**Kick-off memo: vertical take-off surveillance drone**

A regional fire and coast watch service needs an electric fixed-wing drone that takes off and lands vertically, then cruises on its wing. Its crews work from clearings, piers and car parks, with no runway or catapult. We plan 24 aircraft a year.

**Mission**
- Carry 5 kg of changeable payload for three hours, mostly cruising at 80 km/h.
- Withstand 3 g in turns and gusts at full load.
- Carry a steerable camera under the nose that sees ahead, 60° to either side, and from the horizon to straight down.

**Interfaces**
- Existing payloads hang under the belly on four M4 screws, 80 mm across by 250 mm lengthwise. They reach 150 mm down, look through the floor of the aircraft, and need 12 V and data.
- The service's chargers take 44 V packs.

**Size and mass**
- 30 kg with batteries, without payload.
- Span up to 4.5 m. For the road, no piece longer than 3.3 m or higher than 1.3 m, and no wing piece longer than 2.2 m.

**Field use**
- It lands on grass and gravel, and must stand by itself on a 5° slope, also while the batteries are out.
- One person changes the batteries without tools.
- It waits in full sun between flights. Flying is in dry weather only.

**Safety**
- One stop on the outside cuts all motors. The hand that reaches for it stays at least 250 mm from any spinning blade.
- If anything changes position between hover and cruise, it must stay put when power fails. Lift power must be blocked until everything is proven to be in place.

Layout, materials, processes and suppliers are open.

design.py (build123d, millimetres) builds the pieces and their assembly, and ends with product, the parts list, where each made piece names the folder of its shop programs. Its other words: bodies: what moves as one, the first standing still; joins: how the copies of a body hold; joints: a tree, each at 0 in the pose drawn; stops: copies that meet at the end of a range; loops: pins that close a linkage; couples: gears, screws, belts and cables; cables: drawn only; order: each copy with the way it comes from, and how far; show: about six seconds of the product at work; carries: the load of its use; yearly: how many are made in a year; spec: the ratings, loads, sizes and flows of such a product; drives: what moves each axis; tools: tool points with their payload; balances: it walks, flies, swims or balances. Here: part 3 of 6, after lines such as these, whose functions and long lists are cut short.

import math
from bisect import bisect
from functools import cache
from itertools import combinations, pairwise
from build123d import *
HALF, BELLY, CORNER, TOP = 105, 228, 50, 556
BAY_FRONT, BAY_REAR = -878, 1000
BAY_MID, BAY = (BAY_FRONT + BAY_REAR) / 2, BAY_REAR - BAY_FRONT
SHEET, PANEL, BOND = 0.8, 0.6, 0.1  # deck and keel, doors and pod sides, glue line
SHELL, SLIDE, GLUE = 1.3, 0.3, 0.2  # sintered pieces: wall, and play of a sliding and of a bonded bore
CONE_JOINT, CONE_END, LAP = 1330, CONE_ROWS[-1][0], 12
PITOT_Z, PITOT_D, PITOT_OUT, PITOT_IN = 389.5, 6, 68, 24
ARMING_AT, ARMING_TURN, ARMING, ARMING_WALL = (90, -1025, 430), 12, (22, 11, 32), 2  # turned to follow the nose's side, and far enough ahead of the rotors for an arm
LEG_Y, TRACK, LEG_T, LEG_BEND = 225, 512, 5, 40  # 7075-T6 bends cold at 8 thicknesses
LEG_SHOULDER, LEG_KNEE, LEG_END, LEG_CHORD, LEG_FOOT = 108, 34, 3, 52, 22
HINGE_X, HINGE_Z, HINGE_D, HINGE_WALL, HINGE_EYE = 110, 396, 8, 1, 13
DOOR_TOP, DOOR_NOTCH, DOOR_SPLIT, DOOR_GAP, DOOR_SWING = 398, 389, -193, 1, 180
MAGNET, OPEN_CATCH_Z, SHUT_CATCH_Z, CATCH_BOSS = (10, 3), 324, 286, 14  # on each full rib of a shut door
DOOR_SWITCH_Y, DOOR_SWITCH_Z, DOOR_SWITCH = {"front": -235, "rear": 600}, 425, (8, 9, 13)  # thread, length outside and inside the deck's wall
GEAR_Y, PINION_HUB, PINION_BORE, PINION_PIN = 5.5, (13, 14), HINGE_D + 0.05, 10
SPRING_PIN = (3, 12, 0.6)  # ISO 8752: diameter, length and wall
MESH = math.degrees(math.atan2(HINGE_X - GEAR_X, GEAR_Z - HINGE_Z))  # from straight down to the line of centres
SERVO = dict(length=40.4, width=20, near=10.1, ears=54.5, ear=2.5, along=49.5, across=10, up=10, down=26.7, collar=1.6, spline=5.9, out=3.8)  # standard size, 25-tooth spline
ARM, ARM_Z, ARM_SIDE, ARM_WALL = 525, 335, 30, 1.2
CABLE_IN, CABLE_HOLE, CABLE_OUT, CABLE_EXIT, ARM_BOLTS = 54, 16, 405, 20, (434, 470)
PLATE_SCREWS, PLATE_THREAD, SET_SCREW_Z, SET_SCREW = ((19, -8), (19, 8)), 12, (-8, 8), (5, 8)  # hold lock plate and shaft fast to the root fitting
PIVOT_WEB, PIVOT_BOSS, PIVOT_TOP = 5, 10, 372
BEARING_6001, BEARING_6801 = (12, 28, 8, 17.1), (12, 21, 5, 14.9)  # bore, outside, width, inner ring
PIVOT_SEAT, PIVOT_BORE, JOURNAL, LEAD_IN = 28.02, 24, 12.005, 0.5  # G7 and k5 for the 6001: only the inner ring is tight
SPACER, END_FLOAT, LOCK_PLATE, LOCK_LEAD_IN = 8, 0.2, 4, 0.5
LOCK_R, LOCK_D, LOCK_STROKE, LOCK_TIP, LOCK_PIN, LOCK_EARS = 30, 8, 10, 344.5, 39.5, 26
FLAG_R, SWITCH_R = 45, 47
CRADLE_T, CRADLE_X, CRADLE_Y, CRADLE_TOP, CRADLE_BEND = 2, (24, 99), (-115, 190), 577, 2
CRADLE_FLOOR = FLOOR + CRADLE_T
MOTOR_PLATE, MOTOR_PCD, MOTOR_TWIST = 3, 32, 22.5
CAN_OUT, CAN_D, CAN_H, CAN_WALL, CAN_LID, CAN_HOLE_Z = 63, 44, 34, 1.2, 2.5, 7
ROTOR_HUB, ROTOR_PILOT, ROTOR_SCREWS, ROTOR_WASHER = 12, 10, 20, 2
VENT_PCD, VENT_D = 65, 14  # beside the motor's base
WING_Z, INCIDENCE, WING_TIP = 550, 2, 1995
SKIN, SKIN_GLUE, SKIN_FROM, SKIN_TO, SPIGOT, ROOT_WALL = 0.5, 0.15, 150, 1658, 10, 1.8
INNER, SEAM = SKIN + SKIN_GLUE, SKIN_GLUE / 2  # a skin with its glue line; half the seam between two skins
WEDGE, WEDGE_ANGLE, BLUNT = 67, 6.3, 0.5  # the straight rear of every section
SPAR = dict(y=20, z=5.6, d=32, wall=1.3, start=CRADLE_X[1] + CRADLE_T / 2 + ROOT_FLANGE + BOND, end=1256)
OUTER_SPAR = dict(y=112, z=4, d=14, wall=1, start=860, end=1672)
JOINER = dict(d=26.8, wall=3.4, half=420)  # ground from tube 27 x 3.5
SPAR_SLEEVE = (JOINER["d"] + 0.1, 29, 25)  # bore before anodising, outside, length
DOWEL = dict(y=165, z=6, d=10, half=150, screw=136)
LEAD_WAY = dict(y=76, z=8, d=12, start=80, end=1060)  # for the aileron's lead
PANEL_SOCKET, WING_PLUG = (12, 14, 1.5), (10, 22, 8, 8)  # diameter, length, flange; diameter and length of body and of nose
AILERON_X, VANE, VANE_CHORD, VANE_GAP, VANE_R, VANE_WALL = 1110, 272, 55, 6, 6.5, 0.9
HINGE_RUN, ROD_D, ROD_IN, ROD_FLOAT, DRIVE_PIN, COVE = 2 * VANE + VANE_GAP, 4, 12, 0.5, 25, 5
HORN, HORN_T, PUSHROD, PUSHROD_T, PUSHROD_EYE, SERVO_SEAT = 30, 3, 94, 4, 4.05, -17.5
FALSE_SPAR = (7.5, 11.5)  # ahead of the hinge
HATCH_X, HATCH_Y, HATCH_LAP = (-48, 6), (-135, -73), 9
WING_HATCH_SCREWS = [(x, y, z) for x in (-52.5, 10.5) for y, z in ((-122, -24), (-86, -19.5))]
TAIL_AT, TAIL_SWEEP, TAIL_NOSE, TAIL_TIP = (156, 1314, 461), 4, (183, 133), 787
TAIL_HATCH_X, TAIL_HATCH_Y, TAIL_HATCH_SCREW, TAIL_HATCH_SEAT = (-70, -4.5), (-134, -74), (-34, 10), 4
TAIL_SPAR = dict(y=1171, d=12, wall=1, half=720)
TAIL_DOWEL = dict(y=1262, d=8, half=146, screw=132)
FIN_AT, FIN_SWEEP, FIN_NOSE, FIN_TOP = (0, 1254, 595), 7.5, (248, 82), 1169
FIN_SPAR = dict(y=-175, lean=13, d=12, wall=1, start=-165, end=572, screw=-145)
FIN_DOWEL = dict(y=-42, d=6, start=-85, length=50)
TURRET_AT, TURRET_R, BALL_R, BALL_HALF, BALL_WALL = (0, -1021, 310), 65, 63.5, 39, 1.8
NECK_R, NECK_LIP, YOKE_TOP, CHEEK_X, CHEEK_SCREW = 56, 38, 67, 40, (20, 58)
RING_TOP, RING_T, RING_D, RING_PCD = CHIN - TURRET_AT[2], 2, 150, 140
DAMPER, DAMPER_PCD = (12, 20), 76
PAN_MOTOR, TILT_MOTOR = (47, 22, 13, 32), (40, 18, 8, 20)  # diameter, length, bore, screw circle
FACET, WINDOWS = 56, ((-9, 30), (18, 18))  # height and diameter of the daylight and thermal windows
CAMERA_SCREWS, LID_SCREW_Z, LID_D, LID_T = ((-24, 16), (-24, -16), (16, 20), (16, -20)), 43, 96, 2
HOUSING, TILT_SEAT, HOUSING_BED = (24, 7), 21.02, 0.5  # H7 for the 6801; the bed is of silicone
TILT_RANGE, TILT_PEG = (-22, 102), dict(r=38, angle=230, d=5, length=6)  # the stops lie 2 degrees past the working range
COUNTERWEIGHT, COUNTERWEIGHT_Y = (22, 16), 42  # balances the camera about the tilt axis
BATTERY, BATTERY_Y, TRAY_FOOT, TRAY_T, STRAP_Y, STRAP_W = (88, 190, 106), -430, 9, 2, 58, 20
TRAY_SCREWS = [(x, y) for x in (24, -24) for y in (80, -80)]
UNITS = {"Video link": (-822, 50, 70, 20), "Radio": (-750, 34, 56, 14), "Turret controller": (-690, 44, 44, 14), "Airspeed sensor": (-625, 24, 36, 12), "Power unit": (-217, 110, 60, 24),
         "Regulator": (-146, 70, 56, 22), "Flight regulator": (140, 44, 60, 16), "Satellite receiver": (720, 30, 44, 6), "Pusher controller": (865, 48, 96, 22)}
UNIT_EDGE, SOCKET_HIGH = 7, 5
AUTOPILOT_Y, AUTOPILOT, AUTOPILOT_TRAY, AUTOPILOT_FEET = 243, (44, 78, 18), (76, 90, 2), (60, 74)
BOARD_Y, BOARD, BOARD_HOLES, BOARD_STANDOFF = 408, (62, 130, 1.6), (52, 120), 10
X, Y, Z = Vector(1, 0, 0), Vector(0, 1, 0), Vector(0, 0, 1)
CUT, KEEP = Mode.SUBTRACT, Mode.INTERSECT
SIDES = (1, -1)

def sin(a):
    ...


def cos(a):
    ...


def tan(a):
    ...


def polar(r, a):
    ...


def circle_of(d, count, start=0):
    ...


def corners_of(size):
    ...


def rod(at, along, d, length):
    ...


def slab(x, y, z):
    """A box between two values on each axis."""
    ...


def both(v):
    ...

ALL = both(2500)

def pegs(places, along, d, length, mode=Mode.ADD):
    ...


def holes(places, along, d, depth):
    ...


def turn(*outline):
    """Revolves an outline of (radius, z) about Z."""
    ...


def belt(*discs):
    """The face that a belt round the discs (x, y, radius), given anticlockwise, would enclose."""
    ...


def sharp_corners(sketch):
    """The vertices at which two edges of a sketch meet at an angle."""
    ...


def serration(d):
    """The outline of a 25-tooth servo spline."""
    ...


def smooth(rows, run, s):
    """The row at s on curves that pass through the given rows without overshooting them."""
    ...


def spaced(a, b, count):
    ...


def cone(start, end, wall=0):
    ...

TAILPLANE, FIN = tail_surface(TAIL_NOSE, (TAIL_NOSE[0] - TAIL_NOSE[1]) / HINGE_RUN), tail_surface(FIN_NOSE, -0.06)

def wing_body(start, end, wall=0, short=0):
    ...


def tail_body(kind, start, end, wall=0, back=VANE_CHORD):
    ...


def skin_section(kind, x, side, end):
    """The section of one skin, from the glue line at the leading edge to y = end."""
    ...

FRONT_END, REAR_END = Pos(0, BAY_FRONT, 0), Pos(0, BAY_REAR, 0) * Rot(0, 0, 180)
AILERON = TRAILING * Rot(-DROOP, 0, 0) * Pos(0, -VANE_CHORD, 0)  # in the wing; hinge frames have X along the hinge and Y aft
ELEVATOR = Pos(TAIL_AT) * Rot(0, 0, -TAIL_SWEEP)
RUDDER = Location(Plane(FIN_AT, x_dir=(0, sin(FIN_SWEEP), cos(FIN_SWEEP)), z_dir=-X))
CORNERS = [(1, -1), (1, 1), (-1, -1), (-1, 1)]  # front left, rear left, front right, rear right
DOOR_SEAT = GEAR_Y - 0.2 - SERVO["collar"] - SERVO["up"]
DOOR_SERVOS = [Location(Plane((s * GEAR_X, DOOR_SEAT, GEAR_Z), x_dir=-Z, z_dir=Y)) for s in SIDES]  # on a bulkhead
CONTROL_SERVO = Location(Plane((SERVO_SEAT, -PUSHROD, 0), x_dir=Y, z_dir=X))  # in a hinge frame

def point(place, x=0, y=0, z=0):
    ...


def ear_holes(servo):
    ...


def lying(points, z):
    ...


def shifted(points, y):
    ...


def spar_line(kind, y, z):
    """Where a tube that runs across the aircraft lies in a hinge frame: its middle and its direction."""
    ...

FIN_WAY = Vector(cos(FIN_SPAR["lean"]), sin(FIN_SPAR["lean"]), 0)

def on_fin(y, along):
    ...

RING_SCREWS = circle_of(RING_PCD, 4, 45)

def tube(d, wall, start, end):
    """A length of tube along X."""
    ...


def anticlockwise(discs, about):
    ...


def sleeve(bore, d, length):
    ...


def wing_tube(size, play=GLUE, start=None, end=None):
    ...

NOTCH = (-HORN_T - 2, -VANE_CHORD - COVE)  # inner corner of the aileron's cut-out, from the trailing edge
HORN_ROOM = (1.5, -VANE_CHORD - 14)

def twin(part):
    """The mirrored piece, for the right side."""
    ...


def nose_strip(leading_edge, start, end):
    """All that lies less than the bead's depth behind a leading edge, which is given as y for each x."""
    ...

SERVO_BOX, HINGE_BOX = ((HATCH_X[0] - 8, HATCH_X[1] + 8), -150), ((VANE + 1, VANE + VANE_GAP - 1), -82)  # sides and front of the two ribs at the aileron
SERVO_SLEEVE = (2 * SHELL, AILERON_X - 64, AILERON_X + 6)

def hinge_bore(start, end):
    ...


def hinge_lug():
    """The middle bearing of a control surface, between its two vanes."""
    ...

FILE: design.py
@cache
def make_left_servo_rib():
    """A box round the aileron servo, which keeps the foam out, backs both skins and holds the inner end of the aileron's rod."""
    (inner, outer), front = SERVO_BOX
    span = AILERON_X - 80, AILERON_X + 30
    with BuildPart() as rib:
        add([AILERON * slab(*box, ALL) for box in (((inner, outer), (front, -FALSE_SPAR[1] - 0.5)), ((inner, NOTCH[0]), (-17, 6)))])
        add(wing_tube(SPAR, *SERVO_SLEEVE))
        add(wing_body(*span, INNER, 22), mode=KEEP)
        with BuildPart(mode=Mode.PRIVATE) as room:
            add(AILERON * slab((inner + 2, outer - 2), (front + 1.5, -16), ALL))
            add(wing_body(*span, INNER + 1, 30), mode=KEEP)
            add([wing_tube(SPAR, *SERVO_SLEEVE), *(AILERON * rod(at, Z, 7, 60) for at in WING_HATCH_SCREWS)], mode=CUT)
        add(room.part, mode=CUT)
        add([AILERON * slab(*box) for box in (((HATCH_X[0] - 0.5, HATCH_X[1] + 0.5), (HATCH_Y[0] - 1, HATCH_Y[1] + 1), (-40, 0)), ((inner + 3, -ROD_IN - 4), (-14, 3), ALL),
                                              ((NOTCH[0], HORN_ROOM[0]), (-15, 0), (-40, 0)))], mode=CUT)
        add([wing_tube(SPAR), wing_tube(OUTER_SPAR), wing_tube(LEAD_WAY), AILERON * hinge_bore(-ROD_IN - ROD_FLOAT, 0), *(AILERON * rod(at, Z, 1.7, 11) for at in WING_HATCH_SCREWS)], mode=CUT)
    return rib.part


def make_right_servo_rib():
    return twin(make_left_servo_rib())


SERVO_POST = 8
SERVO_POSTS = [SERVO["near"] - SERVO["length"] / 2 - PUSHROD + y for y in both((SERVO["length"] + SERVO_POST) / 2 + 0.25)]


def beside_servo(x, z):
    """A block at each end of a control servo."""
    return [slab(x, (y - SERVO_POST / 2, y + SERVO_POST / 2), z) for y in SERVO_POSTS]


def servo_posts():
    return beside_servo((SERVO_SEAT - SERVO_POST, SERVO_SEAT), (-40, 9))


def servo_pilots():
    return [rod(point(CONTROL_SERVO, *p), -X, 2.8, SERVO_POST) for p in ear_holes(SERVO)]


HORN_SLOT = slab((-HORN_T - 1.5, 1.5), (-PUSHROD - 16, -PUSHROD + 16), (-40, 0))


@cache
def make_left_servo_hatch():
    """Carries the aileron servo and closes the lower skin."""
    span = AILERON_X - 80, AILERON_X + 30
    lap = slab((HATCH_X[0] - HATCH_LAP, HATCH_X[1] + HATCH_LAP), (HATCH_Y[0] - 4, HATCH_Y[1] + 4), (-40, 0))
    with BuildPart() as hatch:
        add(AILERON * lap)
        add(wing_body(*span, -1.4), mode=KEEP)
        add([AILERON * rod(at, Z, 6, 8) for at in WING_HATCH_SCREWS])
        add(wing_body(*span, -BOND), mode=CUT)
        add([(AILERON * post).intersect(wing_body(*span, -0.7)).solid() for post in servo_posts()])
        add([AILERON * cut for cut in (HORN_SLOT, *servo_pilots(), *(rod(at, Z, 2.5, 8) for at in WING_HATCH_SCREWS))], mode=CUT)
    return hatch.part


def make_right_servo_hatch():
    return twin(make_left_servo_hatch())


@cache
def make_left_hinge_rib():
    x, (sides, front) = AILERON_X + VANE, HINGE_BOX
    with BuildPart() as rib:
        add(AILERON * slab(sides, (front, -COVE - 2), ALL))
        add(wing_body(x - 26, x + 26, INNER, 22), mode=KEEP)
        add(AILERON * hinge_lug())
        add([wing_tube(OUTER_SPAR), AILERON * hinge_bore(0, HINGE_RUN)], mode=CUT)
    return rib.part


def make_right_hinge_rib():
    return twin(make_left_hinge_rib())


def rod_seat():
    """What stays solid in a hollow tip: its wall beside the vane, and a post round the hinge rod."""
    return [slab((0, HINGE_RUN + 2.5), (-FALSE_SPAR[1] - 2, 99), ALL), slab((0, HINGE_RUN + ROD_IN + 3), both(4), ALL)]


@cache
def make_left_wing_tip():
    with BuildPart() as tip:
        add(wing_body(SKIN_TO, WING_TIP))
        add(wing_body(SKIN_TO - SPIGOT, SKIN_TO, INNER, WEDGE - 0.3).cut(AILERON * slab(ALL, (-FALSE_SPAR[1] - 0.5, 99), ALL)))
        with BuildPart(mode=Mode.PRIVATE) as room:
            add([wing_body(SKIN_TO + 2, WING_TIP - 70, SHELL, 22), wing_body(SKIN_TO - SPIGOT + SHELL, SKIN_TO + 3, INNER + SHELL, WEDGE - 2)])
            add([*(AILERON * solid for solid in rod_seat()), *webbed((SKIN_TO - SPIGOT, OUTER_SPAR["y"], OUTER_SPAR["z"]), X, OUTER_SPAR["d"] + 3, OUTER_SPAR["end"] + 2 - SKIN_TO + SPIGOT)], mode=CUT)
        add(room.part, mode=CUT)
        add([wing_tube(OUTER_SPAR, end=OUTER_SPAR["end"] + 0.5), AILERON * hinge_bore(0, HINGE_RUN + ROD_IN + ROD_FLOAT), AILERON * slab((0, HINGE_RUN + 1), (-FALSE_SPAR[0], 99), ALL),
             *(rod((SKIN_TO - 20, y, 2.5), X, 9, 14) for y in (55, 72, 89))], mode=CUT)
    return tip.part


def make_right_wing_tip():
    return twin(make_left_wing_tip())


def make_wing_spar():
    return tube(SPAR["d"], SPAR["wall"], SPAR["start"], SPAR["end"])


def make_outer_spar():
    return tube(OUTER_SPAR["d"], OUTER_SPAR["wall"], OUTER_SPAR["start"], OUTER_SPAR["end"])


JOINER_LEAD_IN = 1


def make_joiner():
    with BuildPart() as joiner:
        add(tube(JOINER["d"], JOINER["wall"], *both(JOINER["half"])))
        chamfer(joiner.edges().filter_by(GeomType.CIRCLE).group_by(SortBy.RADIUS)[-1], JOINER_LEAD_IN)
    return joiner.part


def make_spar_sleeve():
    """Two are bonded into each spar on a ground mandrel, so that the joiner's fit doesn't hang on the drawn tube's bore."""
    bore, d, length = SPAR_SLEEVE
    with BuildPart() as ring:
        turn((bore / 2 + LEAD_IN, 0), (d / 2, 0), (d / 2, length), (bore / 2, length), (bore / 2, LEAD_IN))
    return ring.part


def make_joiner_stop():
    """Bonded into a spar, it keeps the joiner in the middle."""
    r = SPAR["d"] / 2 - SPAR["wall"] - BOND / 2
    with BuildPart() as stop:
        turn((5, 0), (r, 0), (r, 11), (r - 1, 12), (r - 2, 12), (r - 2, 2), (5, 2))
    return stop.part


def dowel(size, thread):
    with BuildPart() as bar:
        add(tube(size["d"], 0, *both(size["half"])))
        holes([(x, 0, -size["d"]) for x in both(size["screw"])], Z, thread, 2 * size["d"])
    return bar.part


def make_wing_dowel():
    return dowel(DOWEL, 4)


def make_tail_dowel():
    return dowel(TAIL_DOWEL, 3)


def make_tail_spar():
    return tube(TAIL_SPAR["d"], TAIL_SPAR["wall"], *both(TAIL_SPAR["half"]))


def make_fin_spar():
    with BuildPart() as spar:
        add(tube(FIN_SPAR["d"], FIN_SPAR["wall"], FIN_SPAR["start"], FIN_SPAR["end"]))
        holes([(FIN_SPAR["screw"], -8, 0)], Y, 3.2, 16)
    return spar.part


def tail_skin(kind, side):
    with BuildPart() as skin:
        loft([Face(skin_section(kind, x, side, -COVE)) for x in (0.2, HINGE_RUN - 0.2)])
    return skin.part


def make_tail_skin_a():
    """Upper left and lower right."""
    return tail_skin(TAILPLANE, 1)


def make_tail_skin_b():
    return tail_skin(TAILPLANE, -1)


def make_fin_skin_a():
    return tail_skin(FIN, 1)


def make_fin_skin_b():
    return tail_skin(FIN, -1)


def tail_spar_bore(end=TAIL_SPAR["half"] + 0.3):
    return rod(*spar_line(ELEVATOR, TAIL_SPAR["y"], TAIL_AT[2]), TAIL_SPAR["d"] + SLIDE, end)


def fin_spar_bore():
    return rod(on_fin(FIN_SPAR["y"], FIN_SPAR["start"]), FIN_WAY, FIN_SPAR["d"] + GLUE, FIN_SPAR["end"] - FIN_SPAR["start"])


def webbed(at, along, d, length):
    """A sleeve with a web to both skins."""
    return [rod(at, along, d, length), Location(Plane(tuple(at), x_dir=along, z_dir=Z)) * slab((0, length), both(0.7), ALL)]


TAIL_HATCH_SCREWS = [(TAIL_HATCH_SCREW[0], y, TAIL_HATCH_SCREW[1]) for y in SERVO_POSTS]


def beside_cone(frame):
    """The tail cone with its gap, in a hinge frame."""
    return frame.inverse() * cone(BAY_REAR - 20, CONE_JOINT + 90, -0.3)


def tail_root(kind, frame, sleeves, bores):
    """Fairs tailplane or fin into the tail cone, and houses the servo and the inner end of the hinge rod."""
    with BuildPart() as root:
        add(tail_body(kind, -95, 0))
        add(tail_body(kind, 0, SPIGOT, INNER, -FALSE_SPAR[1] + 0.2).cut(slab(ALL, (-FALSE_SPAR[1] - 0.5, 0), ALL)))
        with BuildPart(mode=Mode.PRIVATE) as room:
            add([tail_body(kind, -96, -ROD_IN - 4, SHELL, 28), tail_body(kind, -ROD_IN - 5, SPIGOT + 1, INNER + SHELL, -FALSE_SPAR[1]).cut(slab(ALL, (-20, 0), ALL))])
            add([*sleeves, *beside_servo([TAIL_HATCH_SCREW[0] + x for x in both(7)], (TAIL_HATCH_SEAT, 30))], mode=CUT)
            add([slab(ALL, (y, y + out), ALL) for y, out in zip(TAIL_HATCH_Y, both(2))], mode=CUT)  # walls of the servo's bay
            add(slab((TAIL_HATCH_X[1] - 1, SPIGOT + 1), TAIL_HATCH_Y, (-40, 0)).cut(tail_body(kind, -20, SPIGOT + 2, INNER + 3 * SHELL, -FALSE_SPAR[1])), mode=CUT)  # thick lips beside the horn
        add(room.part, mode=CUT)
        add(beside_cone(frame), mode=CUT)
        add(slab(TAIL_HATCH_X, TAIL_HATCH_Y, (-40, 0)), mode=CUT)
        holes(TAIL_HATCH_SCREWS, -Z, 3.2, 10)
        holes(TAIL_HATCH_SCREWS, Z, 6.2, 20)
        add([*bores, hinge_bore(-ROD_IN - ROD_FLOAT, 0), slab((NOTCH[0], 1), (-COVE, 99), ALL), slab((NOTCH[0], 1), (-14, 0), (-30, 4)), slab((NOTCH[0], 1), (-FALSE_SPAR[0], 0), (0, 6)),
             slab((TAIL_HATCH_X[1] - 1, SPIGOT + 1), (-PUSHROD - 16, -PUSHROD + 16), (-40, 0))], mode=CUT)
    return root.part


def tail_hatch(kind, frame):
    """Carries the servo of an elevator or the rudder, and lies flush in the root's wall."""
    panel = [(a + SLIDE, b - SLIDE) for a, b in (TAIL_HATCH_X, TAIL_HATCH_Y)]
    with BuildPart() as hatch:
        add(slab(*panel, (-40, 0)))
        add(tail_body(kind, -96, 0, SHELL + 0.2, 28), mode=CUT)
        add([*servo_posts(), *beside_servo((TAIL_HATCH_SCREW[0] - 4, SERVO_SEAT - 1), (-40, TAIL_HATCH_SEAT))])
        add(tail_body(kind, -95, 0), mode=KEEP)
        add([beside_cone(frame), *servo_pilots()], mode=CUT)
        holes([(x, y, TAIL_HATCH_SEAT) for x, y, _ in TAIL_HATCH_SCREWS], -Z, 2.3, 9)
    return hatch.part


@cache
def make_left_tail_hatch():
    return tail_hatch(TAILPLANE, ELEVATOR)


def make_right_tail_hatch():
    return twin(make_left_tail_hatch())


def make_fin_hatch():
    return tail_hatch(FIN, RUDDER)


TAIL_SEAT = -8


@cache
def make_left_tail_root():
    line = spar_line(ELEVATOR, TAIL_DOWEL["y"], TAIL_AT[2])
    screw = line[0] + line[1] * TAIL_DOWEL["screw"]
    return tail_root(TAILPLANE, ELEVATOR, [*webbed(*spar_line(ELEVATOR, TAIL_SPAR["y"], TAIL_AT[2]), TAIL_SPAR["d"] + 3, 200), rod(*line, TAIL_DOWEL["d"] + 3.4, TAIL_DOWEL["half"] + 3), rod(screw, -Z, 10, 20)],
                     [tail_spar_bore(), rod(*line, TAIL_DOWEL["d"] + SLIDE, TAIL_DOWEL["half"] + 1), rod(screw, -Z, 3.4, 20), rod(screw + Z * TAIL_SEAT, -Z, 6.6, 20)])


def make_right_tail_root():
    return twin(make_left_tail_root())


def make_fin_root():
    start = on_fin(FIN_DOWEL["y"], FIN_DOWEL["start"])
    return tail_root(FIN, RUDDER, [*webbed(on_fin(FIN_SPAR["y"], -110), FIN_WAY, FIN_SPAR["d"] + 3, 130), rod(start - FIN_WAY * 20, FIN_WAY, FIN_DOWEL["d"] + 4, 95), slab(ALL, (FIN_DOWEL["y"] - 16, FIN_DOWEL["y"] - 14), ALL)],
                     [fin_spar_bore(), rod(start, FIN_WAY, FIN_DOWEL["d"] + GLUE, FIN_DOWEL["length"])])


TAIL_WINDOWS, FIN_WINDOWS, RIB_WINDOW = (-95, -72, -49), (-85, -62, -39), 13
TAIL_FILL = (SPIGOT + BOND, HINGE_RUN - SPIGOT - BOND)


def tail_nose(kind):
    return nose_strip(lambda x: (kind(x, 1)[0] @ 0).Y, *TAIL_FILL)


def tail_rib(kind, bore, windows):
    with BuildPart() as rib:
        add(tail_body(kind, VANE + 1, VANE + VANE_GAP - 1, INNER, -COVE - 2))
        add(hinge_lug())
        add([tail_nose(kind), bore, hinge_bore(0, HINGE_RUN), *(rod((VANE, y, 0), X, RIB_WINDOW, VANE_GAP) for y in windows)], mode=CUT)
    return rib.part


def make_tail_rib():
    return tail_rib(TAILPLANE, tail_spar_bore(), TAIL_WINDOWS)


def make_fin_rib():
    return tail_rib(FIN, fin_spar_bore(), FIN_WINDOWS)


def tail_bead(kind):
    """As in the wing."""
    with BuildPart() as bead:
        add(tail_body(kind, *TAIL_FILL, INNER, -FALSE_SPAR[1] - BOND))
        add(tail_nose(kind), mode=KEEP)
    return bead.part


def make_tail_bead():
    return tail_bead(TAILPLANE)


def make_fin_bead():
    return tail_bead(FIN)


def tail_core(kind, bore, windows):
    """As in the wing; the foam runs through the rib's windows."""
    with BuildPart() as core:
        add(tail_body(kind, *TAIL_FILL, INNER, -FALSE_SPAR[1] - BOND))
        add([tail_nose(kind), slab((VANE + 1 - BOND, VANE + VANE_GAP - 1 + BOND), ALL, ALL)], mode=CUT)
        pegs([(VANE, y, 0) for y in windows], X, RIB_WINDOW - GLUE, VANE_GAP)
        add(bore, mode=CUT)
    return core.part


def make_tail_core():
    return tail_core(TAILPLANE, tail_spar_bore(), TAIL_WINDOWS)


def make_fin_core():
    return tail_core(FIN, fin_spar_bore(), FIN_WINDOWS)


def tail_tip(kind, sleeve, bore, beyond, hollow, hollow_back, outlets):
    with BuildPart() as tip:
        add(tail_body(kind, HINGE_RUN, HINGE_RUN + hollow + 45))
        add(beyond, mode=CUT)
        add(tail_body(kind, HINGE_RUN - SPIGOT, HINGE_RUN, INNER, -FALSE_SPAR[1] + 0.2).cut(slab(ALL, (-FALSE_SPAR[1] - 0.5, 0), ALL)))
        with BuildPart(mode=Mode.PRIVATE) as room:
            add([tail_body(kind, HINGE_RUN + 2, HINGE_RUN + hollow, SHELL, hollow_back), tail_body(kind, HINGE_RUN - SPIGOT + SHELL, HINGE_RUN + 3, INNER + SHELL, -FALSE_SPAR[1])])
            add([*rod_seat(), *sleeve], mode=CUT)
        add(room.part, mode=CUT)
        holes([(HINGE_RUN - SPIGOT, y, 0) for y in outlets], X, 8, 3)
        add([bore, hinge_bore(0, HINGE_RUN + ROD_IN + ROD_FLOAT), slab((0, HINGE_RUN + 1), (-FALSE_SPAR[0], 99), ALL)], mode=CUT)
    return tip.part


def make_tail_tip():
    sleeve = webbed(*spar_line(ELEVATOR, TAIL_SPAR["y"], TAIL_AT[2]), TAIL_SPAR["d"] + 3, TAIL_SPAR["half"] + 2)
    return tail_tip(TAILPLANE, sleeve, tail_spar_bore(), ELEVATOR.inverse() * slab((TAIL_TIP, 999), ALL, ALL), 76, 30, (-80, -60, -40))


def make_fin_tip():
    sleeve = [rod(on_fin(FIN_SPAR["y"], 0), FIN_WAY, FIN_SPAR["d"] + 3, FIN_SPAR["end"] + 2)]
    return tail_tip(FIN, sleeve, fin_spar_bore(), RUDDER.inverse() * slab(ALL, ALL, (FIN_TOP, 1500)), 16, -5, (-66, -26))


def vane_section(wall=0, end=VANE_CHORD):
    """Lies in XY: the section of a control surface, with its hinge at the origin."""
    heel = polar(VANE_R - wall, 90 - WEDGE_ANGLE)
    high = heel[1] - (end - heel[0]) * tan(WEDGE_ANGLE)
    points = [(heel[0], -heel[1]), (end, -high), (end, high), heel]
    return Face(Wire([Edge.make_three_point_arc(heel, (wall - VANE_R, 0), points[0]), *(Edge.make_line(a, b) for a, b in zip(points, points[1:]))]))


def make_vane():
    """Half of an aileron, elevator or rudder."""
    with BuildPart() as vane:
        extrude(Plane.YZ * vane_section(), VANE, X)
        extrude([Plane.YZ.offset(x) * vane_section(VANE_WALL, 42) for x in (5, VANE / 2 + 1)], VANE / 2 - 6, X, mode=CUT)
        for y, d in ((0, ROD_D + GLUE), (DRIVE_PIN, 3 + GLUE), (12, 6)):
            holes([(0, y, 0)], X, d, VANE)
    return vane.part


def make_false_spar():
    """Closes the skins ahead of a vane."""
    with BuildPart() as spar:
        with BuildSketch(Plane.YZ):
            Polygon(*FALSE_SPAR_OUTLINE, align=None)
        extrude(amount=FALSE_SPAR_LENGTH / 2, both=True)
    return spar.part


FALSE_SPAR_LENGTH = VANE - 2
FALSE_SPAR_OUTLINE = [(-y, s * (BLUNT + (VANE_CHORD + y) * tan(WEDGE_ANGLE) - INNER)) for y, s in zip((*FALSE_SPAR, *FALSE_SPAR[::-1]), (1, 1, -1, -1))]


def make_hinge_rod():
    return tube(ROD_D, 0, -ROD_IN, HINGE_RUN + ROD_IN)


def make_control_horn():
    with BuildPart() as horn:
        with BuildSketch():
            add(vane_section(0, DRIVE_PIN + 6))
            add(belt((0, -HORN, 4.5), (12, -1, 3), (0, -1, 4.5)))
            for at, d in (((0, 0), ROD_D + 0.05), ((DRIVE_PIN, 0), 3.05), ((0, -HORN), 3)):
                with Locations(at):
                    Circle(d / 2, mode=CUT)
        extrude(amount=HORN_T / 2, both=True)
    return horn.part


def make_pushrod():
    with BuildPart() as link:
        with BuildSketch() as outline:
            with Locations((0, 0), (PUSHROD, 0)):
                Circle(4.5)
            with Locations((PUSHROD / 2, 0)):
                Rectangle(PUSHROD, 4)
            fillet(sharp_corners(outline), 6)
            with Locations((0, 0), (PUSHROD, 0)):
                Circle(PUSHROD_EYE / 2, mode=CUT)
        extrude(amount=PUSHROD_T / 2, both=True)
    return link.part


# ---------------------------------------------------------------- turret

PAN_Z = RING_TOP + DAMPER[1] - PAN_MOTOR[1]
DAMPERS, PAN_SCREWS, TILT_SCREWS = circle_of(DAMPER_PCD, 4, 45), circle_of(PAN_MOTOR[3], 4), circle_of(TILT_MOTOR[3], 4, 45)
TILT_BACK = BALL_HALF + TILT_MOTOR[1]
IDLER_X = BALL_HALF + 4
TILT_PILOT = (TILT_MOTOR[2] - GLUE, 2)  # enters the motor's bore from ball and cheek

TILT_STOPS = [polar(TILT_PEG["r"], TILT_PEG["angle"] + end + s * 2 * math.degrees(math.asin(TILT_PEG["d"] / 2 / TILT_PEG["r"]))) for end, s in zip(TILT_RANGE, (-1, 1))]


def globe(r):
    """A sphere with its poles on the tilt axis."""
    return Solid.make_sphere(r, Plane((0, 0, 0), x_dir=(0, 0.6, -0.8), z_dir=X))


def drilled_disc(outline, t, pattern):
    with BuildPart() as disc:
        with BuildSketch():
            add(outline)
            for places, d in pattern:
                with Locations(places):
                    Circle(d / 2, mode=CUT)
        extrude(amount=t)
    return disc.part


def make_turret_ring():
    return drilled_disc(Face(Wire.make_circle(RING_D / 2)), RING_T, (([(0, 0)], PAN_MOTOR[0] + 7), (RING_SCREWS, 3.4), (DAMPERS, 3.4)))


def make_pan_plate():
    return drilled_disc(belt(*((*p, 8) for p in DAMPERS)), RING_T, (([(0, 0)], 12.6), (PAN_SCREWS, 3.4), (DAMPERS, 3.4)))


def cheek_screws(side):
    return [(side * CHEEK_X, y, CHEEK_SCREW[1]) for y in both(CHEEK_SCREW[0])]


def make_yoke():
    """The bridge over the ball, on the pan motor."""
    with BuildPart() as yoke:
        add(rod((0, 0, NECK_LIP), Z, 2 * NECK_R, YOKE_TOP - NECK_LIP))
        add(slab(both(CHEEK_X), ALL, ALL), mode=KEEP)
        add(rod((0, 0, NECK_LIP + 2), Z, 2 * (NECK_R - 1.6), 40).intersect(slab(both(CHEEK_X - 11), ALL, ALL)).solid().cut(globe(BALL_R + 2.6), slab(ALL, both(5), ALL)), mode=CUT)
        pegs([(0, 0, NECK_LIP)], Z, 42, PAN_Z - NECK_LIP)
        add([globe(BALL_R + 1), globe(BALL_R + 3.8).intersect(slab(ALL, both(2.5), ALL)).solid().intersect(slab(ALL, ALL, (0, 99))).solid()], mode=CUT)  # and a groove for the leads
        holes([(0, 0, PAN_Z)], -Z, 6.1, 10)
        holes(lying(circle_of(PAN_MOTOR[3], 4, 45), PAN_Z), -Z, 3.4, 12)
        holes(lying(circle_of(PAN_MOTOR[3], 4, 45), PAN_Z - 3), -Z, 6.4, 12)
        for s in SIDES:
            holes(cheek_screws(s), X * -s, 2.3, 9)
    return yoke.part


def cheek(side):
    outer = lambda wall: globe(TURRET_R - wall).fuse(rod((0, 0, 0), Z, 2 * (NECK_R - wall), YOKE_TOP - wall))
    with BuildPart() as shell:
        add(outer(0))
        add(slab((side * CHEEK_X, side * 99), ALL, ALL), mode=KEEP)
        with BuildPart(mode=Mode.PRIVATE) as room:
            add(outer(1.6))
            add([rod(at, X * side, 9, 30) for at in cheek_screws(side)], mode=CUT)
            add(rod((side * (TILT_BACK if side > 0 else IDLER_X), 0, 0), X * side, 28, 30), mode=CUT)
            if side > 0:
                pegs([(CHEEK_X + 0.5, *p) for p in TILT_STOPS], X, TILT_PEG["d"], 30, CUT)
        add(room.part, mode=CUT)
        holes(cheek_screws(side), X * side, 3.2, 3)
        holes([(x + 3 * side, y, z) for x, y, z in cheek_screws(side)], X * side, 6.2, 20)
        if side > 0:
            holes([(TILT_BACK, y, z) for y, z in TILT_SCREWS], X, 2.9, 3)
            holes([(TILT_BACK + 3, y, z) for y, z in TILT_SCREWS], X, 5.2, 10)
            pegs([(TILT_BACK, 0, 0)], -X, *TILT_PILOT)
        else:
            holes([(-IDLER_X, 0, 0)], -X, HOUSING[0] + 2 * HOUSING_BED, HOUSING[1] + BOND)
            holes([(-IDLER_X, 0, 0)], -X, 18, 17)
            add(slab((-IDLER_X - 8, -IDLER_X - 15), both(3), (0, 16)), mode=CUT)  # the leads' way into the trunnion
    return shell.part


def make_motor_cheek():
    return cheek(1)


def make_bearing_cheek():
    return cheek(-1)


CAMERA_HALF = 25


def make_ball():
    """The tilting drum, open toward its lid; its flat front takes the two windows."""
    with BuildPart() as ball:
        add(globe(BALL_R))
        add(slab(both(BALL_HALF), (-FACET, 99), ALL), mode=KEEP)
        with BuildPart(mode=Mode.PRIVATE) as room:
            add(globe(BALL_R - BALL_WALL))
            add(slab(both(BALL_HALF - 2), (3.5 - FACET, 99), ALL), mode=KEEP)
            add([rod((-BALL_HALF, 0, s * LID_SCREW_Z), X, 7, 11).fuse(slab((-BALL_HALF, 11 - BALL_HALF), both(1.5), (s * LID_SCREW_Z, s * 60))) for s in SIDES], mode=CUT)
            pegs([(CAMERA_HALF, y, z) for y, z in CAMERA_SCREWS], X, 7, 14, CUT)
            pegs([(0, COUNTERWEIGHT_Y + 6, 0)], Y, COUNTERWEIGHT[0] + 3, 20, CUT)
        add(room.part, mode=CUT)
        holes([(-BALL_HALF, 0, 0)], X, LID_D + 0.3, LID_T)
        holes([(LID_T - BALL_HALF, 0, s * LID_SCREW_Z) for s in SIDES], X, 2.3, 9)
        holes([(CAMERA_HALF, y, z) for y, z in CAMERA_SCREWS], X, 3.4, 14)
        holes([(BALL_HALF, y, z) for y, z in TILT_SCREWS], -X, 2.9, 2)
        holes([(0, COUNTERWEIGHT_Y, 0)], Y, COUNTERWEIGHT[0] + GLUE, COUNTERWEIGHT[1])
        pegs([(BALL_HALF, 0, 0)], X, *TILT_PILOT)
        pegs([(BALL_HALF, *polar(TILT_PEG["r"], TILT_PEG["angle"]))], X, TILT_PEG["d"], TILT_PEG["length"])
        for z, d in WINDOWS:
            holes([(0, -FACET, z)], Y, d + 0.2, 2)
            holes([(0, -FACET, z)], Y, d - 3, 5)
    return ball.part


def make_counterweight():
    with BuildPart() as weight:
        pegs([(0, 0, 0)], Z, *COUNTERWEIGHT)
    return weight.part


TRUNNION, TRUNNION_BORE = IDLER_X - BALL_HALF + BEARING_6801[2], 8
LID_OUTLINE = [(TRUNNION_BORE / 2, TRUNNION), (JOURNAL / 2 - 0.3, TRUNNION), (JOURNAL / 2, TRUNNION - 0.3), (JOURNAL / 2, IDLER_X - BALL_HALF), (7.3, IDLER_X - BALL_HALF), (7.3, 0), (LID_D / 2, 0),
               (LID_D / 2, -LID_T), (TRUNNION_BORE / 2, -LID_T)]
LID_SCREWS = circle_of(2 * LID_SCREW_Z, 2)


def make_ball_lid():
    """Its hollow trunnion runs in the tilt bearing."""
    with BuildPart() as lid:
        turn(*LID_OUTLINE)
        holes(lying(LID_SCREWS, 0), -Z, 3.2, LID_T)
    return lid.part


HOUSING_OUTLINE = [(TILT_SEAT / 2 + 0.3, 0), (TILT_SEAT / 2, 0.3), (TILT_SEAT / 2, BEARING_6801[2]), (9, BEARING_6801[2]), (9, HOUSING[1]), (HOUSING[0] / 2, HOUSING[1]), (HOUSING[0] / 2, 0)]


def make_bearing_housing():
    """Goes onto the bearing first and is then bedded in the cheek, so that it sets in line with the tilt motor."""
    with BuildPart() as housing:
        turn(*HOUSING_OUTLINE)
    return housing.part


# ---------------------------------------------------------------- equipment

def make_battery_tray():
    width, length = BATTERY[0] + 0.4, BATTERY[1] / 2 + 0.3
    with BuildPart() as tray:
        add(slab(both(width + 2), both(length + 2), (TRAY_FOOT, TRAY_FOOT + 13)))
        add(slab(both(width), both(length), (TRAY_FOOT + TRAY_T, 99)), mode=CUT)
        add([slab(both(HALF - 5), (s * 78, s * 82), (0, TRAY_FOOT + 1)) for s in SIDES])  # ribs, out to the stiff corners of the deck
        pegs(lying(TRAY_SCREWS, 0), Z, 10, TRAY_FOOT)
        add([slab((i * width, i * (width + 5)), (j * STRAP_Y - STRAP_W, j * STRAP_Y + STRAP_W), (TRAY_FOOT, TRAY_FOOT + 13)) for i, j in CORNERS])
        add([slab((i * (BATTERY[0] + 0.1), i * (width + 2.5)), (j * STRAP_Y - STRAP_W / 2 - 1, j * STRAP_Y + STRAP_W / 2 + 1), ALL) for i, j in CORNERS], mode=CUT)  # strap slots
        with BuildSketch():
            with GridLocations(84, 0, 2, 1):
                RectangleRounded(62, 76, 12)
        extrude(amount=20, mode=CUT)
        holes(lying(TRAY_SCREWS, 0), Z, 2.3, TRAY_FOOT + TRAY_T)
    return tray.part


AUTOPILOT_SCREWS = [(0, s * (AUTOPILOT[1] / 2 - UNIT_EDGE)) for s in SIDES]


def make_autopilot_tray():
    return drilled_disc(belt(*((x, y, 8) for x, y in anticlockwise(corners_of(AUTOPILOT_FEET), (0, 0)))), AUTOPILOT_TRAY[2], ((corners_of(AUTOPILOT_FEET), 3.4), (AUTOPILOT_SCREWS, 3.4), ([(0, 0)], 40)))


def make_interlock_board():
    with BuildPart() as board:
        with BuildSketch():
            Rectangle(*BOARD[:2])
            with Locations(corners_of(BOARD_HOLES)):
                Circle(1.6, mode=CUT)
        extrude(amount=BOARD[2])
    return board.part


# ---------------------------------------------------------------- bought parts

HEADS = {"ISO4762": {2.5: (4.5, 2.5), 3: (5.5, 3), 4: (7, 4)}, "ISO7380": {3: (5.7, 1.65), 4: (7.6, 2.2)}, "ISO7380-2": {3: (6.9, 1.65)}, "DIN653": {4: (16, 3.5)},
         "TAPPING": {2.2: (4.2, 1.8), 2.9: (5.5, 2.4), 3.5: (6.6, 2.9)}}


@cache
def make_screw(name):
    kind, size = name.split()
    d, length = (float(v) for v in size.lstrip("M").split("x"))
    (head, high), point_d, point_length = HEADS[kind][d], *((0.2 * d, 0.8 * d) if kind == "TAPPING" else (0.78 * d, 0.12 * d))
    crown = {"ISO4762": (0.9, 0.9), "ISO7380": (0.15, 0.5), "ISO7380-2": (0.35, 0.45), "DIN653": (0.85, 0.94), "TAPPING": (0.55, 0.66)}[kind]
    with BuildPart() as screw:
        turn((0, -length), (point_d / 2, -length), (d / 2, point_length - length), (d / 2, 0), (head / 2, 0), (head / 2, crown[0] * high), (crown[1] * head / 2, high), (0, high))
        with BuildSketch(Plane.XY.offset(high)):
            if kind == "TAPPING":
                Rectangle(0.9 * d, 0.2 * d)
                Rectangle(0.2 * d, 0.9 * d)
            else:
                RegularPolygon((0.8 if kind == "ISO4762" else 0.62) * d / 2, 6, major_radius=False)
        extrude(amount=-0.55 * high, mode=CUT)
    return screw.part


def make_set_screw():
    d, length = SET_SCREW
    with BuildPart() as screw:
        turn((0, -length), (0.38 * d, -length), (d / 2, 0.12 * d - length), (d / 2, 0), (0, 0))
        with BuildSketch():
            RegularPolygon(d / 4, 6, major_radius=False)
        extrude(amount=-3, mode=CUT)
    return screw.part


def make_magnet():
    with BuildPart() as magnet:
        pegs([(0, 0, 0)], Z, *MAGNET)
        chamfer(magnet.edges().filter_by(GeomType.CIRCLE), 0.15)
    return magnet.part


def make_switch_nut():
    with BuildPart() as nut:
        with BuildSketch():
            RegularPolygon(6.5, 6, major_radius=False)
            Circle(DOOR_SWITCH[0] / 2, mode=CUT)
        extrude(amount=4)
    return nut.part


def make_lock_nut(d):
    flats = {3: 5.5, 4: 7}[d]
    with BuildPart() as nut:
        with BuildSketch():
            RegularPolygon(flats / 2, 6, major_radius=False, rotation=30)
        extrude(amount=0.8 * d)
        pegs([(0, 0, 0)], Z, flats - 0.4, d + 1)
        holes([(0, 0, 0)], Z, d, d + 1)
    return nut.part


def make_grommet():
    r, grip = CABLE_HOLE / 2, SHEET + CRADLE_T
    with BuildPart() as grommet:
        turn((r - 2, -1), (r - 1, -2), (r + 2, -2), (r + 2.5, 0), (r, 0), (r, grip), (r + 2.5, grip), (r + 2, grip + 2), (r - 1, grip + 2), (r - 2, grip + 1))
    return grommet.part


def make_bush(d, length):
    with BuildPart() as bush:
        turn((d / 2 - 0.8, -length), (d / 2, -length), (d / 2, 0), (d / 2 + 1.5, 0), (d / 2 + 1.5, 1), (d / 2 - 0.3, 1), (d / 2 - 0.8, 0.5))
    return bush.part


def make_insert(d, length):
    with BuildPart() as insert:
        turn((d / 2, 0), (d / 2 + 0.5, 0), (d / 2 + 0.5, -length), (d / 2, -length))
    return insert.part


def make_pin(d, length):
    with BuildPart() as pin:
        turn((0, 0), (0.4 * d, 0), (d / 2, d / 10), (d / 2, length - d / 10), (0.4 * d, length), (0, length))
    return pin.part


def make_spring_pin():
    d, length, wall = SPRING_PIN
    half = [(d / 2 - wall, length / 2), (d / 2 - wall / 2, length / 2), (d / 2, length / 2 - wall)]
    with BuildPart() as pin:
        turn(*half, *((r, -z) for r, z in half[::-1]))
        add(slab(both(0.18), (-d, 0), ALL), mode=CUT)
    return pin.part


SHOULDER_LENGTH = PUSHROD_T + 0.3


def make_shoulder_screw():
    with BuildPart() as screw:
        turn((0, -HORN_T), (1.5, -HORN_T), (1.5, 0), (2, 0), (2, SHOULDER_LENGTH), (3.5, SHOULDER_LENGTH), (3.5, SHOULDER_LENGTH + 3), (0, SHOULDER_LENGTH + 3))
        with BuildSketch(Plane.XY.offset(SHOULDER_LENGTH + 3)):
            RegularPolygon(1, 6, major_radius=False)
        extrude(amount=-1.5, mode=CUT)
    return screw.part


def make_inner_ring(size):
    return sleeve(size[0], size[3], size[2])


def make_outer_ring(size):
    bore, outside, width, inner = size
    near, far = inner / 2 + 0.05, outside / 2 - (inner - bore) / 2
    with BuildPart() as ring:
        turn((near, 0.3), (far, 0.3), (far, 0), (outside / 2, 0), (outside / 2, width), (far, width), (far, width - 0.3), (near, width - 0.3))
    return ring.part


def make_servo_case(servo):
    middle = servo["near"] - servo["length"] / 2
    with BuildPart() as case:
        with BuildSketch(Plane.XY.offset(-servo["down"])):
            with Locations((middle, 0)):
                RectangleRounded(servo["length"], servo["width"], 1.5)
        extrude(amount=servo["down"] + servo["up"])
        with BuildSketch():
            with Locations((middle, 0)):
                RectangleRounded(servo["ears"], servo["width"] - 2, 1.5)
            with Locations(ear_holes(servo)):
                Circle(2.2, mode=CUT)
        extrude(amount=servo["ear"])
        pegs([(0, 0, servo["up"])], Z, 0.65 * servo["width"], servo["collar"])
        holes([(0, 0, servo["up"] + servo["collar"])], -Z, servo["spline"] + 0.1, 6)
    return case.part


def make_servo_output(servo):
    top = servo["up"] + servo["collar"]
    with BuildPart() as output:
        pegs([(0, 0, top - 5.9)], Z, servo["spline"], 5.9)
        with BuildSketch(Plane.XY.offset(top)):
            Polygon(*serration(servo["spline"]), align=None)
        extrude(amount=servo["out"])
        holes([(0, 0, top + servo["out"])], -Z, 3, 7)
    return output.part


SPLINE_TOP = SERVO["up"] + SERVO["collar"] + SERVO["out"]


def make_servo_horn():
    top = -SERVO_SEAT
    with BuildPart() as horn:
        extrude(Pos(0, 0, top - HORN_T) * belt((0, 0, 5), (HORN, 0, 4)), HORN_T, Z)
        pegs([(0, 0, SPLINE_TOP - 3.4)], Z, 10, 3)
        with BuildSketch(Plane.XY.offset(SPLINE_TOP)):
            Polygon(*serration(SERVO["spline"] + 0.05), align=None)
        extrude(amount=-4, mode=CUT)
        holes([(0, 0, top)], -Z, 3.2, 4)
        holes([(HORN, 0, top)], -Z, 3, HORN_T)
    return horn.part


def make_motor_base(size, boot=False):
    """The fixed part of an outrunner: base and wound stator; from a boot the leads leave along the axis."""
    d, high, _ = size
    with BuildPart() as base:
        turn((6.05, 0), (d / 2 - 6, 0), (d / 2 - 1, 4), (d / 2 - 1, 7), (12, 7), (12, 11), (d / 2 - 4.5, 11), (d / 2 - 4.5, high - 7), (6.05, high - 7))
        holes(lying(circle_of(MOTOR_PCD, 4, MOTOR_TWIST), 0), Z, 4, 7)
        if boot:
            pegs([(VENT_PCD / 2, 0, 0.5)], Z, VENT_D - 1, 6)
    return base.part


def make_motor_bell(size, pilot):
    d, high, seat = size
    with BuildPart() as bell:
        turn((0, 1), (6, 1), (6, high - 4), (d / 2 - 4, high - 4), (d / 2 - 4, 8), (d / 2, 8), (d / 2, high - 3), (d / 2 - 3, high), (14, high), (14, seat),
             (ROTOR_PILOT / 2, seat), (ROTOR_PILOT / 2, seat + pilot), (0, seat + pilot))
        holes(lying(circle_of(d / 2 + 9, 8), high), -Z, d / 2 - 24, 4)
        holes(lying(circle_of(ROTOR_SCREWS, 2), seat), -Z, 3, 9)
        holes([(0, 0, seat + pilot)], -Z, 4, min(pilot - 1, 12))
    return bell.part


def make_rotor(rows, hub, hand):
    """Two blades along X; hand 1 lifts toward +Z when it turns anticlockwise."""
    def chord(r, width, thick, angle):
        plane = Plane((r, 0, hub / 2), x_dir=(0, hand * cos(angle), sin(angle)), z_dir=X)
        return Wire([Edge.make_bezier(*(plane.from_local_coords((u * width, s * v * thick)) for u, v in ((0.5, 0), (0.5, 0.67), (-0.3, 0.67), (-0.5, 0))[::s])) for s in SIDES])
    run = [row[0] for row in rows]
    blade = Solid.make_loft([chord(*smooth(rows, run, r)) for r in spaced(run[0], run[-1], 13)])
    with BuildPart() as rotor:
        pegs([(0, 0, 0)], Z, 32, hub)
        add([blade, blade.rotate(Axis.Z, 180)])
        holes([(0, 0, 0)], Z, ROTOR_PILOT + 0.05, hub)
        holes(lying(circle_of(ROTOR_SCREWS, 2), 0), Z, 3.2, hub)
    return rotor.part


CONTROLLER_Z = 3


def make_lift_controller():
    with BuildPart() as controller:
        turn((3, CONTROLLER_Z), (19, CONTROLLER_Z), (19, CAN_H - CAN_LID), (3, CAN_H - CAN_LID))
    return controller.part


def make_lock_actuator():
    with BuildPart() as body:
        with BuildSketch():
            RectangleRounded(LOCK_EARS + 8, 14, 3)
            with Locations(circle_of(LOCK_EARS, 2)):
                Circle(2.2, mode=CUT)
        extrude(amount=3)
        with BuildSketch():
            RectangleRounded(16, 14, 3)
        extrude(amount=60)
        holes([(0, 0, 0)], Z, 5.1, 14 + LOCK_STROKE)
    return body.part


def make_lock_rod():
    end = LOCK_TIP + LOCK_PIN - CRADLE_FLOOR
    with BuildPart() as plunger:
        turn((0, end - 6), (1.5, end - 6), (1.5, end), (2.5, end), (2.5, 13.8), (0, 13.8))
    return plunger.part


def make_arm_switch():
    """A light barrier that hangs under the upper pivot plate; the flag comes from +X."""
    flag = ARM_Z + ARM_SIDE / 2 - PIVOT_TOP + PIVOT_WEB
    with BuildPart() as switch:
        add(slab((-5, 7.5), both(4), (flag - 4.5, 0)))
        add(slab((SWITCH_R - FLAG_R - 1.5, 9), ALL, (flag - 1, flag + LOCK_PLATE + 1)), mode=CUT)
        holes([(0, 0, 0)], -Z, 3, 8)
    return switch.part


def make_door_switch():
    """Looks out through the deck's wall at the open door's sheet."""
    d, outside, inside = DOOR_SWITCH
    with BuildPart() as switch:
        pegs([(0, 0, -inside)], Z, d, inside + outside)
        with BuildSketch():
            RegularPolygon(5.5, 6, major_radius=False)
        extrude(amount=3)
    return switch.part


def make_lead_tie():
    """Passes through both motor plates, and round the arm's lead on their edge at +Y."""
    half = [(1.5, MOTOR_PLATE), (8, 5), (11, 3.8)]
    with BuildPart() as tie:
        with BuildSketch(Plane.YZ):
            loop = Polygon(*half, (13, 0), *((y, -z) for y, z in half[::-1]), align=None, mode=Mode.PRIVATE)
            offset(loop, 1)
            with Locations((14.5, 0)):
                Rectangle(4, 4)
            add(loop, mode=CUT)
        extrude(amount=1.25, both=True)
    return tie.part


def make_panel_socket():
    """Its flange lies on z = 0, and its mouth looks toward +Z."""
    d, length, flange = PANEL_SOCKET
    mouth = WING_PLUG[2] / 2 + 0.1
    with BuildPart() as socket:
        turn((0, flange - length), (d / 2, flange - length), (d / 2, 0), (d / 2 + 1.5, 0), (d / 2 + 1.5, flange), (mouth + 1, flange), (mouth, flange - 1), (mouth, flange - 9), (0, flange - 9))
    return socket.part


def make_wing_plug():
    d, length, nose_d, nose_length = WING_PLUG
    with BuildPart() as plug:
        turn((0, -nose_length), (nose_d / 2 - 1, -nose_length), (nose_d / 2, 1 - nose_length), (nose_d / 2, 0), (d / 2, 0), (d / 2, length), (0, length))
    return plug.part


def make_foot():
    with BuildPart() as foot:
        with BuildSketch():
            RectangleRounded(LEG_T + 5, LEG_FOOT + 5, 3)
        extrude(amount=20)
        fillet(foot.edges().group_by(Axis.Z)[0], 2)
        add(slab(both(LEG_T / 2), both(LEG_FOOT / 2), (LEG_END, 30)), mode=CUT)
    return foot.part


def make_pitot():
    with BuildPart() as pitot:
        turn((1, -PITOT_IN - 2), (PITOT_D / 2, -PITOT_IN - 2), (PITOT_D / 2, PITOT_OUT - 8), (1.5, PITOT_OUT), (1, PITOT_OUT))
    return pitot.part


def make_gimbal_half(size, thread, start):
    """Stator or rotor of a hollow gimbal motor; its screw face is z = 0."""
    d, length, bore, circle = size
    with BuildPart() as half:
        turn((bore / 2, 0), (d / 2 - 1.5, 0), (d / 2, 1.5), (d / 2, length / 2 - 0.05), (bore / 2, length / 2 - 0.05))
        holes(lying(circle_of(circle, 4, start), 0), Z, thread, 6)
    return half.part


def make_slip_ring():
    with BuildPart() as capsule:
        turn((0, 1.5), (11, 1.5), (11, 0), (6.25, 0), (6.25, -20), (3.05, -20), (3.05, -10), (0, -10))
    return capsule.part


def make_slip_ring_rotor():
    return make_pin(6, RING_TOP + DAMPER[1] + RING_T - 10.1 - BALL_R - 4)


def make_camera():
    with BuildPart() as camera:
        add(slab(both(CAMERA_HALF), (-34, 22), both(26)))
        for z, d in WINDOWS:
            pegs([(0, -34, z)], -Y, d - 4, 16)
        holes([(CAMERA_HALF, y, z) for y, z in CAMERA_SCREWS], -X, 3, 8)
    return camera.part


def make_window(d):
    with BuildPart() as glass:
        pegs([(0, 0, 0)], Z, d, 2)
    return glass.part


def make_damper():
    r, length = DAMPER[0] / 2, DAMPER[1]
    with BuildPart() as damper:
        turn((0, 0), (r, 0), (r, 3), (r - 1.5, length / 2), (r, length - 3), (r, length), (0, length))
        holes([(0, 0, 0), (0, 0, length - 6)], Z, 3, 6)
    return damper.part


def make_board_standoff():
    with BuildPart() as standoff:
        turn((1.5, 0), (2.8, 0), (3.25, 0.45), (3.25, BOARD_STANDOFF - 0.45), (2.8, BOARD_STANDOFF), (1.5, BOARD_STANDOFF))
        with BuildSketch():
            RegularPolygon(2.75, 6, major_radius=False, rotation=30)
        extrude(amount=BOARD_STANDOFF, mode=KEEP)
    return standoff.part


SOCKETS = {  # on top of each unit: the size of the lead, and the places
    "Power unit": {"packs": (8, [(s * x, -20) for s in SIDES for x in (46, 34)]), "arms": (10, [(i * (37 - 9 * j), 18) for i, j in CORNERS]), "pusher": (11, [(14, -8)]), "regulator": (5, [(-10, 18)]),
                   "flight regulator": (4, [(-12, -8)]), "autopilot": (3, [(6, 20)]), "arming": (3, [(50, -4)])},
    "Regulator": {"feed": (5, [(-10, -12)]), "fold": (4, [(i * (22 - 5 * j), 20) for i, j in CORNERS]), "doors": (4, [(i * 27, 10 * j - 8) for i, j in CORNERS]), "board": (4, [(-6, 20)]),
                  "payload": (4, [(6, 20)]), "turret": (3, [(14, -10)])},
    "Flight regulator": {"feed": (4, [(0, -24)]), "servos": (4, [(14, -18), (14, 22), (-14, -18), (-14, 22), (0, 22)]), "autopilot": (3, [(-6, 6)])},
    "Autopilot": {"feed": (3, [(-6, -32)]), "power unit": (3, [(6, -32)]), "turret": (3, [(14, -20)]), "airspeed": (3, [(-14, -20)]), "radio": (3, [(-14, -8)]), "board": (3, [(0, 32)]),
                  "satellite": (3, [(-14, 24)]), "pusher": (3, [(14, 24)])},
    "Turret controller": {"feed": (3, [(14, 14)]), "autopilot": (3, [(-4, 14)]), "slip ring": (4, [(16, -14)]), "pan": (3, [(-12, -14)]), "video": (3, [(6, -14)])},
    "Video link": {"camera": (3, [(6, 26)]), "aerials": (3, [(0, -24), (0, 0)])},
    "Radio": {"autopilot": (3, [(0, 20)]), "aerials": (3, [(0, -20), (0, 0)])},
    "Airspeed sensor": {"autopilot": (3, [(-6, 10)]), "hoses": (3, [(-6, -12), (-6, -4)])},
    "Satellite receiver": {"autopilot": (3, [(-9, -14)])},
    "Pusher controller": {"feed": (11, [(10, -34)]), "autopilot": (3, [(-12, -40)]), "motor": (12, [(0, 34)])},
}
MAST = (60, 16, 150)  # diameter and height of the satellite receiver's head, and the height of its top


def make_unit(name):
    """A unit in its case, with two tapped holes underneath, and on top its keyed sockets, drawn with the plugs in them."""
    width, length, high = AUTOPILOT if name == "Autopilot" else UNITS[name][1:]
    with BuildPart() as case:
        with BuildSketch():
            RectangleRounded(width, length, 3)
        extrude(amount=high)
        for d, places in SOCKETS[name].values():
            pegs(lying(places, high), Z, d + 2, SOCKET_HIGH)
            pegs(lying(shifted(places, d / 2 + 1), high), Z, 1.5, SOCKET_HIGH)
        if name == "Satellite receiver":
            pegs([(0, 0, high)], Z, 6, MAST[2] - high)
            pegs([(0, 0, MAST[2])], -Z, *MAST[:2])
        holes([(0, s * (length / 2 - UNIT_EDGE), 0) for s in SIDES], Z, 3, 6)
    return case.part


def make_battery():
    with BuildPart() as pack:
        add(slab(both(BATTERY[0] / 2), both(BATTERY[1] / 2), (0, BATTERY[2])))
        fillet(pack.edges().filter_by(Axis.Y), 4)
    return pack.part


def make_strap():
    high = BATTERY[2] + TRAY_T
    with BuildPart() as strap:
        with BuildSketch(Plane.XZ):
            with Locations((0, TRAY_FOOT + high / 2)):
                RectangleRounded(2 * BATTERY[0] + 2.4, high + 2, 1.2)
                Rectangle(2 * BATTERY[0] + 0.4, high, mode=CUT)
        extrude(amount=STRAP_W / 2, both=True)
        add(slab(both(16), both(STRAP_W / 2 + 3), (TRAY_FOOT + high + 0.5, TRAY_FOOT + high + 8)))  # cam buckle
    return strap.part


def make_arming_socket():
    with BuildPart() as socket:
        add([slab(both(ARMING[0] / 2), both(ARMING[1] / 2), (-4, 18)), slab(both(ARMING[2] / 2 + 5), both(ARMING[1] / 2 + 1), (0, 6))])
        add(slab(both(ARMING[0] / 2 - 1.5), both(ARMING[1] / 2 - 1.5), (-4, 8)), mode=CUT)
        holes(lying(circle_of(ARMING[2], 2), 0), Z, 3, 6)
    return socket.part


def make_arming_plug():
    with BuildPart() as plug:
        add([slab(both(ARMING[0] / 2 - 1.5), both(ARMING[1] / 2 - 1.5), (-4, 8)), slab(both(ARMING[0] / 2), both(ARMING[1] / 2), (-26, -4))])
        holes([(0, -9, -19)], Y, 7, 18)
    return plug.part


# ---------------------------------------------------------------- where the copies lie

HERE, OVER, ROUND = Pos(), Rot(180, 0, 0), Rot(0, 0, 180)
ENDS = [FRONT_END, REAR_END]
FAR_END = Pos(0, BAY_MID, 0) * ROUND * Pos(0, -BAY_MID, 0)
STATIONS = ["front left", "rear left", "front right", "rear right"]
DOOR_ENDS = [station.split()[0] for station in STATIONS]
OPEN = [Pos(i * HINGE_X, 0, HINGE_Z) * Rot(0, DOOR_SWING, 0) * Pos(-i * HINGE_X, 0, -HINGE_Z) for i, j in CORNERS]
DOOR_DRIVES = [ENDS[j > 0] * DOOR_SERVOS[i * j > 0] for i, j in CORNERS]
GEARS = [at * Rot(0, 0, i * j * MESH) for at, (i, j) in zip(DOOR_DRIVES, CORNERS)]
GEAR_SEAT = GEAR_Y - DOOR_SEAT
